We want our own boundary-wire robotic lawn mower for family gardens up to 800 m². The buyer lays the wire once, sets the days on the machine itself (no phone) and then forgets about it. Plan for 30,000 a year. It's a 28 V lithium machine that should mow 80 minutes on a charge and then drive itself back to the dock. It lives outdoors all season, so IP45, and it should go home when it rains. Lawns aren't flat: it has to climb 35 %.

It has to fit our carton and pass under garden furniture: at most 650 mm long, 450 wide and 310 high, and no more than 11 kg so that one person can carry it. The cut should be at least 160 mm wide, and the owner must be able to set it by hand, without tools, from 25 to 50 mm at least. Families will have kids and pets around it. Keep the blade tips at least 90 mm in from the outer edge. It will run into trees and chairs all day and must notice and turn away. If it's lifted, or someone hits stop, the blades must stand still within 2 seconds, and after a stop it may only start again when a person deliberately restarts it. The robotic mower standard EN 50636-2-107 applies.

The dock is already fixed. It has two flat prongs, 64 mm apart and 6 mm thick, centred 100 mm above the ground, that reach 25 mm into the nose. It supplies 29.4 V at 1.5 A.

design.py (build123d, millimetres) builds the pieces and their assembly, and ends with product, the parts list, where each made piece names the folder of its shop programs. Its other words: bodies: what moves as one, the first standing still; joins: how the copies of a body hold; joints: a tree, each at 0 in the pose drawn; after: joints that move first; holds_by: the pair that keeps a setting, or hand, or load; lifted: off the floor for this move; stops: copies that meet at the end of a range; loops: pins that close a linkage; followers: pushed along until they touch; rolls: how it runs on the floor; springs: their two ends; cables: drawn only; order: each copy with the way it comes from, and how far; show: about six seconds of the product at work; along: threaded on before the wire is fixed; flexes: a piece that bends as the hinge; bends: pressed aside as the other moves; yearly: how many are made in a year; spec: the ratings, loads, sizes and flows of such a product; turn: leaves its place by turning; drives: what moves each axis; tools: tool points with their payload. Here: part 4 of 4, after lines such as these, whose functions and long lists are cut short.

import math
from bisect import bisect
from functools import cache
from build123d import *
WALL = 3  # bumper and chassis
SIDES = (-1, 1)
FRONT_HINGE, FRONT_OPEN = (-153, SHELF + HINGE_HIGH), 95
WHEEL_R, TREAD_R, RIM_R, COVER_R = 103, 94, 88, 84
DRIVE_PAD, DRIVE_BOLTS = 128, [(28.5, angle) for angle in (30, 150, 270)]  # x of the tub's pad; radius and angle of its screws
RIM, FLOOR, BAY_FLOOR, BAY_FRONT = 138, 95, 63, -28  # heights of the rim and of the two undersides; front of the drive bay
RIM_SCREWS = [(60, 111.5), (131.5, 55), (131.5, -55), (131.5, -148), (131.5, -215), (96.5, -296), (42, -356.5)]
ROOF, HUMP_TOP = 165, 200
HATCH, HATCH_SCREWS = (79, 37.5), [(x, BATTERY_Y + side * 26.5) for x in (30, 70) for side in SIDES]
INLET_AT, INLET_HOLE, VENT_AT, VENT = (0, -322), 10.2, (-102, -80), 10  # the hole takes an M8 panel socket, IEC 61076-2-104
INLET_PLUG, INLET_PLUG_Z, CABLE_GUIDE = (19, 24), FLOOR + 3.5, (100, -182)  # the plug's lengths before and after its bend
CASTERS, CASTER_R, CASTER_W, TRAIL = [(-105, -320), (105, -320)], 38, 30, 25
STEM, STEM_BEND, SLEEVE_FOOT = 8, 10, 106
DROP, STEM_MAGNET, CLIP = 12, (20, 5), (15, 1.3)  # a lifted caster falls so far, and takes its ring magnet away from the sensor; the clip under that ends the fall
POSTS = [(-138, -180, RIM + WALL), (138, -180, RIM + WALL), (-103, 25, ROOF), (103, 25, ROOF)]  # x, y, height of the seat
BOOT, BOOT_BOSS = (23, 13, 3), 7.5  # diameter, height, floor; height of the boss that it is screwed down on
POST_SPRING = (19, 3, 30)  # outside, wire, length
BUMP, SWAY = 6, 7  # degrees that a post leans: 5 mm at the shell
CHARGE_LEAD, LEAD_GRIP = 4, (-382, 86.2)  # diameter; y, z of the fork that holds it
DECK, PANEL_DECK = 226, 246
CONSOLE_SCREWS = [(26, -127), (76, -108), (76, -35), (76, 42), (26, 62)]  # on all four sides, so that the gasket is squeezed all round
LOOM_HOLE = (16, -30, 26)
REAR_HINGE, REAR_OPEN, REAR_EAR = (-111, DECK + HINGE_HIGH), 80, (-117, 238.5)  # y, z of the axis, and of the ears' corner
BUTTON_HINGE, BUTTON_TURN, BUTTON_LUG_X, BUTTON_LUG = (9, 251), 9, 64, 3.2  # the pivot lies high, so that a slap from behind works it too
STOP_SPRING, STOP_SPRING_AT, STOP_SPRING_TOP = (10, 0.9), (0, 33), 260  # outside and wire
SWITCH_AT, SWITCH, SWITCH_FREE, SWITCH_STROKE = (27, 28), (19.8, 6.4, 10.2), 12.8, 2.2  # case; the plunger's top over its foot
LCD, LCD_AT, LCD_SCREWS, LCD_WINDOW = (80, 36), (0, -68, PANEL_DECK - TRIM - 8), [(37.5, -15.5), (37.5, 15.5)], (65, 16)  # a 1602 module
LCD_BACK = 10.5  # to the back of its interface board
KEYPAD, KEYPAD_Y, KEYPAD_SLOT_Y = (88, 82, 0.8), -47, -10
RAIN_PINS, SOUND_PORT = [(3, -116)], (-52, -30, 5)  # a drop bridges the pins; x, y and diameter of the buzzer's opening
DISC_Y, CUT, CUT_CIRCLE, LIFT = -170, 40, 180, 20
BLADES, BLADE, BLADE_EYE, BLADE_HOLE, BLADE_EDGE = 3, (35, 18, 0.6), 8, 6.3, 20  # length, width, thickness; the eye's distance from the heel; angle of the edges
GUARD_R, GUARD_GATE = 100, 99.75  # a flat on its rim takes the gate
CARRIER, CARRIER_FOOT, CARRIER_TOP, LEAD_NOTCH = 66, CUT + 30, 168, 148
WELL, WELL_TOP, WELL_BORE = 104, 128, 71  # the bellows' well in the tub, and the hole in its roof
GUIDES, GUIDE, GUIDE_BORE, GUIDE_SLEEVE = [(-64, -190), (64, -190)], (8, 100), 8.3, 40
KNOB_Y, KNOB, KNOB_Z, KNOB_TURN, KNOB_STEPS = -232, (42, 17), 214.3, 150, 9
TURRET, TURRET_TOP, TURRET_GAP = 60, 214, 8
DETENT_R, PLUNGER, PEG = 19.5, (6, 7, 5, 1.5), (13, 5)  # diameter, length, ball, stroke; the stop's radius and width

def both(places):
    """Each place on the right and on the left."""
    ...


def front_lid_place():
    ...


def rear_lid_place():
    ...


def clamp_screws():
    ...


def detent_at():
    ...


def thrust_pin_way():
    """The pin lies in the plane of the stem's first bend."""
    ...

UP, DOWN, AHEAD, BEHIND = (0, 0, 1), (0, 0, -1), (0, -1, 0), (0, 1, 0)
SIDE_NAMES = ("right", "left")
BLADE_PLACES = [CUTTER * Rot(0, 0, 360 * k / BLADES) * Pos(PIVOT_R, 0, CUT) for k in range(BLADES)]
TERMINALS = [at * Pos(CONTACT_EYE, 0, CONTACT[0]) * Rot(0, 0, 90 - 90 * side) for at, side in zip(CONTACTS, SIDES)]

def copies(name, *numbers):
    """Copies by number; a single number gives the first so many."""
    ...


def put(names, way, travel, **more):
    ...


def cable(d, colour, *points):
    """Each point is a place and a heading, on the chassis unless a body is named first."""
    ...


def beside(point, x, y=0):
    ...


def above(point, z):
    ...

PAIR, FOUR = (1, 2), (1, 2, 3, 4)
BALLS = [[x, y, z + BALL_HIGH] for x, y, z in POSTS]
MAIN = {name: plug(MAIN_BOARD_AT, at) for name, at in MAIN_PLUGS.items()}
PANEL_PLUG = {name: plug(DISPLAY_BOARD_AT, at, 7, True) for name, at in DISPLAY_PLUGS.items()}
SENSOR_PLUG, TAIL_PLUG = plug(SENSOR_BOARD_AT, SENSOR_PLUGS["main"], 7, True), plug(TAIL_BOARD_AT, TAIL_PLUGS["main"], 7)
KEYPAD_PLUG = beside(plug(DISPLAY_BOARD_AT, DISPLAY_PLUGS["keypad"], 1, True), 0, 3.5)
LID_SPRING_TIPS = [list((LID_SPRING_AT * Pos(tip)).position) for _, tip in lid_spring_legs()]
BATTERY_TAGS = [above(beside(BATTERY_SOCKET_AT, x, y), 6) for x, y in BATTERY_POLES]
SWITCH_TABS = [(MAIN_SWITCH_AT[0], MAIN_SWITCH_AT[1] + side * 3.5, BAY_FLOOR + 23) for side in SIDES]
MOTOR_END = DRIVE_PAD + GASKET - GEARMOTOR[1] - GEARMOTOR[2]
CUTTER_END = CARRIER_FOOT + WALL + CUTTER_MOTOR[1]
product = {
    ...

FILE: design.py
    "joins": [
        *[join for n in PAIR for join in (
            [f"Tyre-{n}", f"Wheel-{n}", "overmould"], [f"Wheel cover-{n}", f"Tyre-{n}", "snap"], [f"Cross pin-{n}", f"Drive shaft-{n}", "press"],
            [f"Drive bearing outer-{n}", f"Drive flange-{n}", "press"], [f"Drive bearing inner-{n}", f"Drive shaft-{n}", "glue"], [f"Shaft seal-{n}", f"Drive flange-{n}", "press"],
            [f"Thrust pin-{n}", f"Caster stem-{n}", "press"], [f"Stem cap-{n}", f"Caster stem-{n}", "clamp"], [f"Axle cap-{n}", f"Caster stem-{n}", "clamp"], [f"Axle clip-{n}", f"Caster stem-{n}", "clamp"],
            [f"Stem clip-{n}", f"Caster stem-{n}", "clamp"], [f"Bump buffer-{n}", f"Keeper-{n}", "press"], [f"Magnet-{n}", "Shell-1", "glue"], [f"Rain pin-{n}", "Console-1", "glue"], [f"Button pin-{n}", "Console-1", "press"])],
        *[join for n in FOUR for join in (
            [f"Caster bush-{n}", "Tub-1", "press"], [f"Caster bearing outer-{n}", f"Caster wheel-{(n + 1) // 2}", "press"],
            [f"Caster bearing inner-{n}", f"Caster stem-{(n + 1) // 2}", "press"],  # a push fit, held endwise between the shims
            [f"Post spring-{n}", f"Post boot-{n}", "press"], [f"Post spring-{n}", f"Post-{n}", "press"], [f"Ball socket-{n}", "Shell-1", "glue"])],
        *[[f"Blade insert-{n}", "Cutting disc-1", "press"] for n in range(1, BLADES + 1)],  # they are knurled and melted in
        ["Hinge pin-1", "Console-1", "press"], ["Stop switch-1", "Console-1", "glue"], ["Keypad-1", "Console-1", "glue"], ["Sound vent-1", "Console-1", "glue"],
        ["Guide rod-1", "Tub-1", "press"], ["Cutter seal-1", "Blade guard-1", "press"], ["Battery pad-1", "Battery-1", "glue"],
        ["Tail magnet-1", "Handle-1", "glue"], ["Lid magnet-1", "Rear lid-1", "glue"], ["Catch magnet-1", "Front lid-1", "glue"], ["Catch magnet-2", "Surround-1", "glue"],
        ["Detent body-1", "Chassis cover-1", "press"], ["Vent-1", "Chassis cover-1", "snap"], ["Main switch-1", "Tub-1", "snap"],
    ],
    "joints": [
        *[{"name": f"{name} wheel", "type": "hinge", "on": "chassis", "moves": f"{name} wheel", "at": [side * (DRIVE_PAD + 9), 0, WHEEL_R], "axis": [1, 0, 0]} for side, name in zip(SIDES, SIDE_NAMES)],
        *[{"name": f"{name} swivel", "type": "turn-slide", "on": "chassis", "moves": f"{name} caster", "at": [x, y, (RIM + SLEEVE_FOOT) / 2], "axis": [0, 0, 1], "range": [-DROP, 0], "holds_by": "load", "lifted": True}
          for (x, y), name in zip(CASTERS, SIDE_NAMES)],
        *[{"name": f"{name} caster", "type": "hinge", "on": f"{name} caster", "moves": f"{name} caster wheel", "at": [x, y + TRAIL, CASTER_R], "axis": [1, 0, 0]} for (x, y), name in zip(CASTERS, SIDE_NAMES)],
        {"name": "knob", "type": "hinge", "on": "chassis", "moves": "knob", "at": [0, KNOB_Y, HUMP_TOP], "axis": [0, 0, -1], "range": [-KNOB_TURN, KNOB_TURN], "holds_by": ["Detent ball-1", "Knob-1"]},
        {"name": "detent", "type": "slide", "on": "chassis", "moves": "detent", "at": [*detent_at(), TURRET_TOP], "axis": [0, 0, -1], "range": [0, PLUNGER[3]]},
        {"name": "cutting height", "type": "slide", "on": "chassis", "moves": "carrier", "at": [0, GUIDES[0][1], CARRIER_TOP - GUIDE_SLEEVE / 2], "axis": [0, 0, 1], "range": [-LIFT, LIFT]},
        {"name": "disc", "type": "hinge", "on": "carrier", "moves": "disc", "at": [0, DISC_Y, CARRIER_FOOT + 8], "axis": [0, 0, -1]},  # clockwise from above, which tightens the end screw
        *[{"name": f"blade {n}", "type": "hinge", "on": "disc", "moves": f"blade {n}", "at": list(at.position + Vector(0, 0, BLADE[2] / 2)), "axis": [0, 0, 1]} for n, at in enumerate(BLADE_PLACES, 1)],
        {"name": "stop", "type": "hinge", "on": "chassis", "moves": "stop button", "at": [0, *BUTTON_HINGE], "axis": [-1, 0, 0], "range": [0, BUTTON_TURN]},
        {"name": "stop switch", "type": "slide", "on": "chassis", "moves": "stop switch", "at": [SWITCH_AT[0] - 2.5, SWITCH_AT[1], DECK + SWITCH[2]], "axis": [0, 0, -1], "range": [0, SWITCH_STROKE]},
        # Shut, the stop button latches the rear lid; freed, its spring throws it against its rests
        {"name": "rear lid", "type": "hinge", "on": "chassis", "moves": "rear lid", "at": [0, *REAR_HINGE], "axis": [1, 0, 0], "range": [0, REAR_OPEN], "after": {"stop": BUTTON_TURN}, "holds_by": ["Rear lid-1", "Stop button-1"]},
        # A post bends every way in its spring and boot, which also let the shell rise to its keepers and its handle's ledge
        *[{"name": f"bump {n}", "type": "hinge", "on": "chassis", "moves": f"spring {n}", "at": [x, y, z + BOOT[1] / 2], "axis": [-1, 0, 0], "range": [-BUMP, BUMP], "flexes": f"Post boot-{n}"} for n, (x, y, z) in enumerate(POSTS, 1)],
        *[{"name": f"sway {n}", "type": "hinge", "on": f"spring {n}", "moves": f"post {n}", "at": [x, y, z + BOOT[2] + POST_SPRING[2] / 2], "axis": [0, 1, 0], "range": [-SWAY, SWAY], "flexes": f"Post spring-{n}"} for n, (x, y, z) in enumerate(POSTS, 1)],
        {"name": "shell", "type": "ball", "on": "post 1", "moves": "shell", "at": BALLS[0], "axis": [0, 0, 1], "range": {"tilt": [-SWAY, SWAY], "lean": [-SWAY, SWAY], "turn": [-1, 1]}},
        # Two magnets keep the front lid shut with about 4 N; open, it leans past centre on its rests
        {"name": "front lid", "type": "hinge", "on": "shell", "moves": "front lid", "at": [0, *FRONT_HINGE], "axis": [-1, 0, 0], "range": [0, FRONT_OPEN], "holds_by": ["Catch magnet-1", "Catch magnet-2"]},
    ],
    "loops": [{"between": ["shell", f"post {n}"], "at": BALLS[n - 1], "axis": [0, 0, 1], "type": "ball"} for n in FOUR[1:]],
    "stops": [
        *[{"joint": "knob", "at": side * KNOB_TURN, "between": ["Knob-1", "Chassis cover-1"]} for side in SIDES],
        *[{"joint": "stop", "at": at, "between": ["Stop button-1", "Console-1"]} for at in (0, BUTTON_TURN)],
        *[{"joint": "rear lid", "at": at, "between": ["Rear lid-1", "Console-1"]} for at in (0, REAR_OPEN)],
        *[{"joint": f"{name} swivel.slide", "at": at, "between": [f"{piece}-{n}", f"Caster bush-{bush}"]}
          for n, name in zip(PAIR, SIDE_NAMES) for at, piece, bush in ((-DROP, "Stem clip", 2 * n - 1), (0, "Thrust washer", 2 * n))],
        *[{"joint": f"{name} {n}", "at": side * at, "between": [f"Bump buffer-{n}", "Tub-1"]} for name, at, numbers in (("bump", BUMP, PAIR), ("sway", SWAY, PAIR[:1])) for n in numbers for side in SIDES],
        *[{"joint": "front lid", "at": at, "between": ["Front lid-1", "Surround-1"]} for at in (0, FRONT_OPEN)],
    ],
    "followers": [
        {"joint": "cutting height", "between": ["Motor carrier-1", "Height cam-1"], "toward": -1},
        {"joint": "detent", "between": ["Detent ball-1", "Knob-1"], "toward": -1},
        {"joint": "stop switch", "between": ["Stop switch plunger-1", "Stop button-1"], "toward": -1},
    ],
    "springs": [
        {"copy": "Stop spring-1", "from": ["chassis", [*STOP_SPRING_AT, DECK]], "to": ["stop button", [*STOP_SPRING_AT, STOP_SPRING_TOP]]},
        {"copy": "Bellows-1", "from": ["carrier", [0, DISC_Y, CARRIER_FOOT]], "to": ["chassis", [0, DISC_Y, WELL_TOP - WALL]]},  # a seal that folds with 2 N
        {"copy": "Lid spring-1", "from": ["chassis", LID_SPRING_TIPS[0]], "to": ["rear lid", LID_SPRING_TIPS[1]]},
        *[{"copy": f"Post spring-{n}", "from": ["chassis", [x, y, z + BOOT[2]]], "to": [f"post {n}", [x, y, z + BOOT[2] + POST_SPRING[2]]]} for n, (x, y, z) in enumerate(POSTS, 1)],
    ],
    "bends": [[f"Bump buffer-{n}", "Tub-1"] for n in PAIR],
    "drives": [
        *[{"joint": f"{name} wheel", "by": [f"Drive gearbox-{n}", f"Drive shaft-{n}"], "rated": 2.5, "peak": 4.5, "speed": 192} for n, name in zip(PAIR, SIDE_NAMES)],
        {"joint": "disc", "by": ["Cutter stator-1", "Cutter rotor-1"], "rated": 0.16, "peak": 0.2, "speed": 18000},
    ],
    "tools": [{"on": "Cutting disc-1", "at": [0, DISC_Y, CUT], "payload_kg": 0}],
    "rolls": {"along": [0, -1, 0], "wheels": [*[[f"{name} wheel", f"Tyre-{n}"] for n, name in zip(PAIR, SIDE_NAMES)], *[[f"{name} caster", f"Caster wheel-{n}"] for n, name in zip(PAIR, SIDE_NAMES)]]},
    # Rails: the pack gives 25.2 V (29.4 V full), 10 A, through the main switch and the main board's 7.5 A fuse. A MOSFET passes it to the three motor bridges while the stop latch is set.
    #   The logic's rail comes through a diode each from the dock, and from the pack by a switch that the processor holds on; a stranded mower lets go of it, and then draws 60 uA.
    #   From that rail come 12 V, 0.1 A for the gates, 5 V, 1 A for the motors' Hall sensors, and 3.3 V, 0.3 A for processor, display and the three small boards.
    #   The dock's 29.4 V, 1.5 A comes in at the nose contacts, through a plug under the tub and a 2 A fuse. It wakes the processor, which lets it through a switch and a diode to the pack.
    # Wheel motors: a controller and a MOSFET bridge each (0.7 A rated, limited to 1.3 A), with an eight-core lead for phases and Hall sensors. They brake on shorted windings.
    # Cutter motor: the third bridge (2.5 A rated, limited to 3.3 A), with an eight-core lead whose loop follows the cutting height.
    # Boundary coils, two bump sensors and a drop sensor beside each caster: on the sensor board, by an eight-core lead to the processor's analogue inputs.
    # Tail lift sensor: on the tail board, opposite the handle's magnet, by three wires to another analogue input.
    # Keypad, display, rain pins, buzzer and the lid's reed switch: on the display board, by an eight-core lead whose loop lets the cover be lifted 200 mm.
    # Stop switch and reed switch: in series in the same lead. Pressed, with the lid open, or with a broken or grounded wire, they clear the latch on the main board, which
    #   opens the bridges, cuts their supply and then brakes all three drives. The processor can set it again only with the button up and the lid shut, after a start at the keypad.
    # Lift latch: on the main board, comparators also watch the two drop sensors and the tail's. A lift that lasts 0.5 s at any of them sets this second latch without the processor,
    #   and it then holds the stop latch cleared. Only opening the lid, with the mower back on the ground, resets it; it powers up set.
    "cables": [
        cable(2.4, "red", (BATTERY_TAGS[0], UP), ((68, 56, 170), (1, 0, 0)), ((86, 54, 150), (0.6, 0, -1)), ((99, 52.5, 120), DOWN), (SWITCH_TABS[0], DOWN)),
        cable(2.4, "red", (SWITCH_TABS[1], UP), ((99, 59.5, 125), UP), ((70, 38, 155), (-1, -0.9, 0)), ((25, -12, 152), (-0.7, -1, -0.1)), (beside(MAIN["battery"], 4), DOWN)),
        *[cable(d, colour, (BATTERY_TAGS[n], UP), ((34 - 4 * n, 25, 174), (-0.4, -1, 0)), ((11 - 4 * n, -20, 152), (-0.3, -1, -0.6)), (beside(MAIN["battery"], 4 - 4 * n), DOWN))
          for n, d, colour in ((1, 2.4, "black"), (2, 1.2, "white"))],
        *[cable(5, "black", ((side * MOTOR_END, 0, WHEEL_R + 10), (-side, 0, 0)), ((side * 15, -3, 136), (0, -0.2, 1)), ((side * 35, -22, 160), (side, -1, 0)), (above(MAIN[name], 16), DOWN), (MAIN[name], DOWN))
          for side, name in zip(SIDES, SIDE_NAMES)],
        cable(5, "black", ("carrier", (0, DISC_Y + 8, CUTTER_END), UP), ("carrier", (0, DISC_Y + 30, LEAD_NOTCH + 7), BEHIND), ("carrier", (0, DISC_Y + 42, LEAD_NOTCH + 7), BEHIND),
              ((-25, -62, 165), (-1, 0, 0)), ((-46, -88, 153), (0, -1, -0.7)), (MAIN["cutter"], DOWN)),
        *[cable(1.2, colour, (beside(TAIL_PLUG, x), UP), ((x, 60, 156), (0, -1, 0.5)), ((8 + x, 8, 165), (0.3, -1, 0)), ((56 + x, -60, 163), (1, -1, -0.3)),
                (above(beside(MAIN["tail"], x), 16), DOWN), (beside(MAIN["tail"], x), DOWN)) for x, colour in ((-2, "red"), (0, "black"), (2, "white"))],
        cable(4.5, "grey", (SENSOR_PLUG, DOWN), ((24, -292, 122), (1, 0.3, -0.2)), ((62, -268, 115), (1, 0.85, 0)), ((100, -212, 112), BEHIND), ((100, -152, 116), (0, 1, 0.2)),
              ((78, -112, 146), (-1, 0.6, 0.2)), (MAIN["sensor"], DOWN)),
        cable(4.5, "grey", (MAIN["display"], UP), ((42, -78, 172), (0.5, 1, 0.5)), ((60, -10, 182), BEHIND), ((8, 48, 183), (-1, 0, 0)), ((-34, 8, 180), AHEAD), ((-4, -30, 176), (1, 0, 0)),
              ((*LOOM_HOLE[:2], HUMP_TOP - WALL), UP), (PANEL_PLUG["main"], UP)),
        *[cable(1.4, colour, ("shell", (at * Pos(0, 13, 1.6)).position, (-side, 0, 0)), ("shell", (side * 12, LEAD_GRIP[0] + 3, LEAD_GRIP[1] - 3), DOWN),
                ("shell", (side * 6.4, LEAD_GRIP[0] + 1, LEAD_GRIP[1] - 10), (-side, -0.3, 0)), ("shell", (side * 0.8, LEAD_GRIP[0], LEAD_GRIP[1] - 4), UP))
          for side, at, colour in zip(SIDES, TERMINALS, ("black", "red"))],
        cable(CHARGE_LEAD, "black", ("shell", (0, LEAD_GRIP[0], LEAD_GRIP[1] - 4), UP), ("shell", (0, LEAD_GRIP[0], LEAD_GRIP[1] + 12), UP), ((19, -370, 118), (1, 0.4, 0)), ((38, -365, 99), DOWN),
              ((19, -364, INLET_PLUG_Z - INLET_PLUG[0]), (-1, 0, 0)), ((INLET_AT[0], INLET_AT[1] - INLET_PLUG[1], INLET_PLUG_Z - INLET_PLUG[0]), BEHIND)),
        *[cable(1.4, colour, ((side * 1.5, INLET_AT[1] + 0.85, FLOOR + 15), UP), ((-22, -308 - side * 1.5, 122), (-1, 0.8, 0)), ((-62, -270 - side * 1.8, 115), (-1, 0.85, 0)), ((-100 - side * 1.3, -212, 112), BEHIND),
                ((-100 - side * 1.3, -125, 118), (0, 1, 0.3)), ((-88, -84 + side * 1.5, 140), (0.8, 1, 0)), (beside(MAIN["charge"], 0, side * 1.25), DOWN))
          for side, colour in zip(SIDES, ("black", "red"))],
        *[cable(1.4, "yellow", ((SWITCH_AT[0] + side * 8, SWITCH_AT[1], DECK - 6.4), DOWN), ((29 + side * 2, 2, 207), AHEAD), (beside(PANEL_PLUG["stop"], 0, side), UP)) for side in SIDES],
        *[cable(1.2, "white", ((x, y, DECK - 8), DOWN), ((x / 2 - 14, -85, 207), (-1, 3, 0)), (beside(PANEL_PLUG["rain"], 0, x / abs(x)), UP)) for x, y in both(RAIN_PINS)],
        cable(2.4, "grey", ((0, LCD_AT[1] + 5, LCD_AT[2] - LCD_BACK), DOWN), ((0, -52.5, 214), BEHIND), (PANEL_PLUG["display"], UP)),
        cable(0.3, "white", ((0, KEYPAD_SLOT_Y, PANEL_DECK), DOWN), ((0, KEYPAD_SLOT_Y + 3, DECK), DOWN), ((0, KEYPAD_SLOT_Y + 0.5, DECK - 12), AHEAD), ((0, KEYPAD_SLOT_Y - 1.5, DECK + 3), UP), (KEYPAD_PLUG, AHEAD)),
    ],
    "order": [
        {"put": ["Tub-1"]},
        put(copies("Caster bush", 1, 3) + copies("Guide rod", 2), UP, 20), put(copies("Caster bush", 2, 4), DOWN, 12),
        put("Charge inlet-1", DOWN, 18), put("Inlet nut-1", UP, 14), put("Main switch-1", DOWN, 25), put(["Battery socket-1", *copies("Battery contact", 3)], UP, 12), put(copies("Battery socket screw", 2), UP, 12),
        {"group": "bellows", "steps": [{"put": ["Bellows-1"]}, put("Bellows clamp-1", (-1, 0, 0), 55), put("Bellows clamp-2", (1, 0, 0), 55)]},
        put("@bellows", DOWN, 40), put(copies("Clamp screw", len(clamp_screws())), UP, 12),
        put("Height cam-1", UP, 15), put("Motor carrier-1", UP, 130), put("Motor seal-1", UP, 100), put(["Cutter stator-1", "Cutter rotor-1"], UP, 125),

        {"group": "guard", "steps": [{"put": ["Blade guard-1"]}, put("Cutter seal-1", UP, 6)]}, put("@guard", DOWN, 25), put(copies("Cutter motor screw", 4), DOWN, 15),
        put("Disc hub-1", DOWN, 20), put("End washer-1", DOWN, 5), put("End screw-1", DOWN, 12), put("Set screw-1", (1, 0, 0), GUARD_R),
        {"group": "disc", "steps": [{"put": ["Cutting disc-1"]}, put(copies("Blade insert", BLADES), DOWN, 10), put(copies("Blade", BLADES), DOWN, 5), put(copies("Blade screw", BLADES), DOWN, 12)]},
        put("@disc", DOWN, 20), put(copies("Disc screw", 3), DOWN, 10),
        *[step for n, side, name in zip(PAIR, SIDES, SIDE_NAMES) for step in (
            {"group": f"{name} drive", "steps": [
                {"put": [f"Drive gearbox-{n}", f"Drive motor-{n}", f"Drive shaft-{n}"]},
                {"group": f"{name} flange", "steps": [{"put": [f"Drive flange-{n}"]}, put([f"Drive bearing outer-{n}", f"Drive bearing inner-{n}"], (side, 0, 0), 18)]},
                put(f"@{name} flange", (side, 0, 0), 65), put([f"Gearbox screw-{4 * n - k}" for k in range(4)], (side, 0, 0), 15), put(f"Shaft seal-{n}", (side, 0, 0), 55), put(f"Cross pin-{n}", BEHIND, 18), put(f"Drive gasket-{n}", (-side, 0, 0), 100)]},
            put(f"@{name} drive", (side, 0, 0), 100), put([f"Drive screw-{3 * n - k}" for k in range(3)], (side, 0, 0), 15),
            {"group": f"{name} caster", "steps": [
                {"put": [f"Caster stem-{n}"]}, put(f"Axle clip-{n}", (-1, 0, 0), 35), put(f"Caster shim-{2 * n}", (-1, 0, 0), 35),
                {"group": f"{name} caster wheel", "steps": [
                    {"put": [f"Caster wheel-{n}"]}, *[put([f"Caster bearing outer-{k}", f"Caster bearing inner-{k}"], (way, 0, 0), 12) for k, way in zip((2 * n - 1, 2 * n), SIDES)]]},
                put(f"@{name} caster wheel", (-1, 0, 0), 40), put(f"Caster shim-{2 * n - 1}", (-1, 0, 0), 10), put(f"Axle cap-{n}", (-1, 0, 0), 10), put(f"Thrust pin-{n}", thrust_pin_way(), 14), put(f"Thrust washer-{n}", UP, 65)]},
            put(f"@{name} caster", DOWN, 65), put(f"Stem clip-{n}", UP, 15), put(f"Stem magnet-{n}", UP, 12), put(f"Stem cap-{n}", UP, 10))],
        put("Main board-1", UP, 40), put(copies("Main board screw", 4), UP, 12), put("Tail board-1", UP, 25), put(copies("Tail board screw", 2), UP, 12), put("Sealing cord-1", UP, 8),
        {"group": "console", "steps": [
            {"put": ["Console-1"]}, put(["Display-1", "Display board-1"], DOWN, 45), put(copies("Display screw", 4) + copies("Display board screw", 4), DOWN, 12),
            put(["Keypad-1", "Keypad window-1"], UP, 5), put("Sound vent-1", UP, 5), put(copies("Rain pin", 2), UP, 12), put(["Stop switch-1", "Stop switch plunger-1"], UP, 15),
            {"group": "rear lid", "steps": [{"put": ["Rear lid-1"]}, put("Lid magnet-1", (rear_lid_place() * Pos(DOWN)).position - rear_lid_place().position, 8)]},
            put("Lid spring-1", UP, 15), put("@rear lid", UP, 25), put("Hinge pin-1", (1, 0, 0), 80), put("Stop spring-1", UP, 8), put("Stop button-1", UP, 45), put("Button pin-1", (-1, 0, 0), 14), put("Button pin-2", (1, 0, 0), 14)]},
        {"group": "cover", "steps": [
            {"put": ["Chassis cover-1"]}, put("Sensor board-1", DOWN, 25), put(copies("Sensor board screw", 4), DOWN, 12), put("Vent-1", UP, 8), put(["Detent body-1", "Detent ball-1"], UP, 10),
            put("Console gasket-1", UP, 5), put("@console", UP, 20), put(copies("Console screw", 2 * len(CONSOLE_SCREWS)), UP, 15)]},
        put("@cover", UP, 95), put(copies("Chassis screw", 2 * len(RIM_SCREWS)), UP, 15),
        put("Knob seal-1", UP, 16), put("Knob-1", UP, 15), put("Knob screw-1", UP, 12),
        put(copies("Post boot", 4), UP, 10), put(copies("Boot screw", 4), UP, 15), put(copies("Post spring", 4), UP, 12), put(copies("Post", 4), UP, 8),
        {"group": "bumper", "steps": [
            {"put": ["Bumper-1"]}, put("Charge socket-1", BEHIND, 15), put(copies("Socket screw", 2), BEHIND, 12), put(copies("Charge contact", 2), BEHIND, 40),
            put(copies("Ring terminal", 2), BEHIND, 5), put(copies("Contact screw", 2), BEHIND, 8)]},
        {"group": "shell", "steps": [
            {"put": ["Shell-1"]}, put(copies("Ball socket", 4) + copies("Magnet", 2), DOWN, 15), put(["Surround-1", "Nose panel-1"], UP, 45), put(copies("Surround screw", 6) + copies("Panel screw", 2), DOWN, 12),
            {"group": "front lid", "steps": [{"put": ["Front lid-1"]}, put("Catch magnet-1", (front_lid_place() * Pos(DOWN)).position - front_lid_place().position, 6), put("Hinge pin-2", (1, 0, 0), 80)]},
            put("Catch magnet-2", UP, 6), put("@front lid", UP, 25), put(copies("Hinge screw", 2), UP, 8),
            put("@bumper", AHEAD, 90), put(copies("Bumper screw", 4), BEHIND, 12),
            put("Right skirt-1", (-1, 0, 0), 8), put("Left skirt-1", (1, 0, 0), 8), put(copies("Skirt screw", 1, 2, 3), (1, 0, 0), 8), put(copies("Skirt screw", 4, 5, 6), (-1, 0, 0), 8)]},
        put("@shell", UP, 260), put("Charge plug-1", DOWN, 10),
        *[step for n in PAIR for step in ({"group": f"keeper {n}", "steps": [{"put": [f"Keeper-{n}"]}, put(f"Bump buffer-{n}", UP, 15)]}, put(f"@keeper {n}", DOWN, 20), put(f"Keeper screw-{n}", DOWN, 22))],
        {"group": "handle", "steps": [{"put": ["Handle-1"]}, put("Tail magnet-1", BEHIND, 35)]}, put("@handle", DOWN, 65), put(copies("Handle screw", 2), BEHIND, 15),
        *[step for n, side, name in zip(PAIR, SIDES, SIDE_NAMES) for step in (
            {"group": f"{name} wheel", "steps": [{"put": [f"Wheel-{n}"]}, put(f"Tyre-{n}", (side, 0, 0), 40)]},
            put(f"@{name} wheel", (side, 0, 0), 50), put(f"Wheel washer-{n}", (side, 0, 0), 20), put(f"Wheel nut-{n}", (side, 0, 0), 20), put(f"Wheel cover-{n}", (side, 0, 0), 25))],
        put("Battery-1", DOWN, 85), put("Battery pad-1", DOWN, 5), put("Hatch gasket-1", DOWN, 5), put("Battery hatch-1", DOWN, 8), put(copies("Hatch screw", 2 * len(HATCH_SCREWS)), DOWN, 15),
    ],
    "show": [
        {"move": {"front lid": FRONT_OPEN}, "seconds": 0.6},
        {"move": {"knob": -KNOB_TURN}, "seconds": 0.8},
        {"move": {"front lid": 0}, "seconds": 0.5},
        {"move": {"roll": 500, "disc": 2880}, "seconds": 2, "steady": True},
        {"move": {"bump 1": BUMP - 1, "bump 2": BUMP - 1, "sway 1": 0, "disc": 3240}, "seconds": 0.3},
        {"move": {"roll": 300, "bump 1": 0, "bump 2": 0, "sway 1": 0, "disc": 4680, "right swivel.turn": 180, "left swivel.turn": 180}, "seconds": 1},
        {"move": {"stop": BUTTON_TURN}, "seconds": 0.3},
        {"move": {"rear lid": REAR_OPEN}, "seconds": 0.6},
    ],
    "spec": {"size": [393, 567, 277], "grams": 9100, "volts": 25.2, "watts": 50, "ip": 45, "run_hours": 1.33,
             "work": [{"drive": "knob", "by": "hand", "out": "cutting height", "travel": 2 * LIFT, "newtons": 12}]},
}
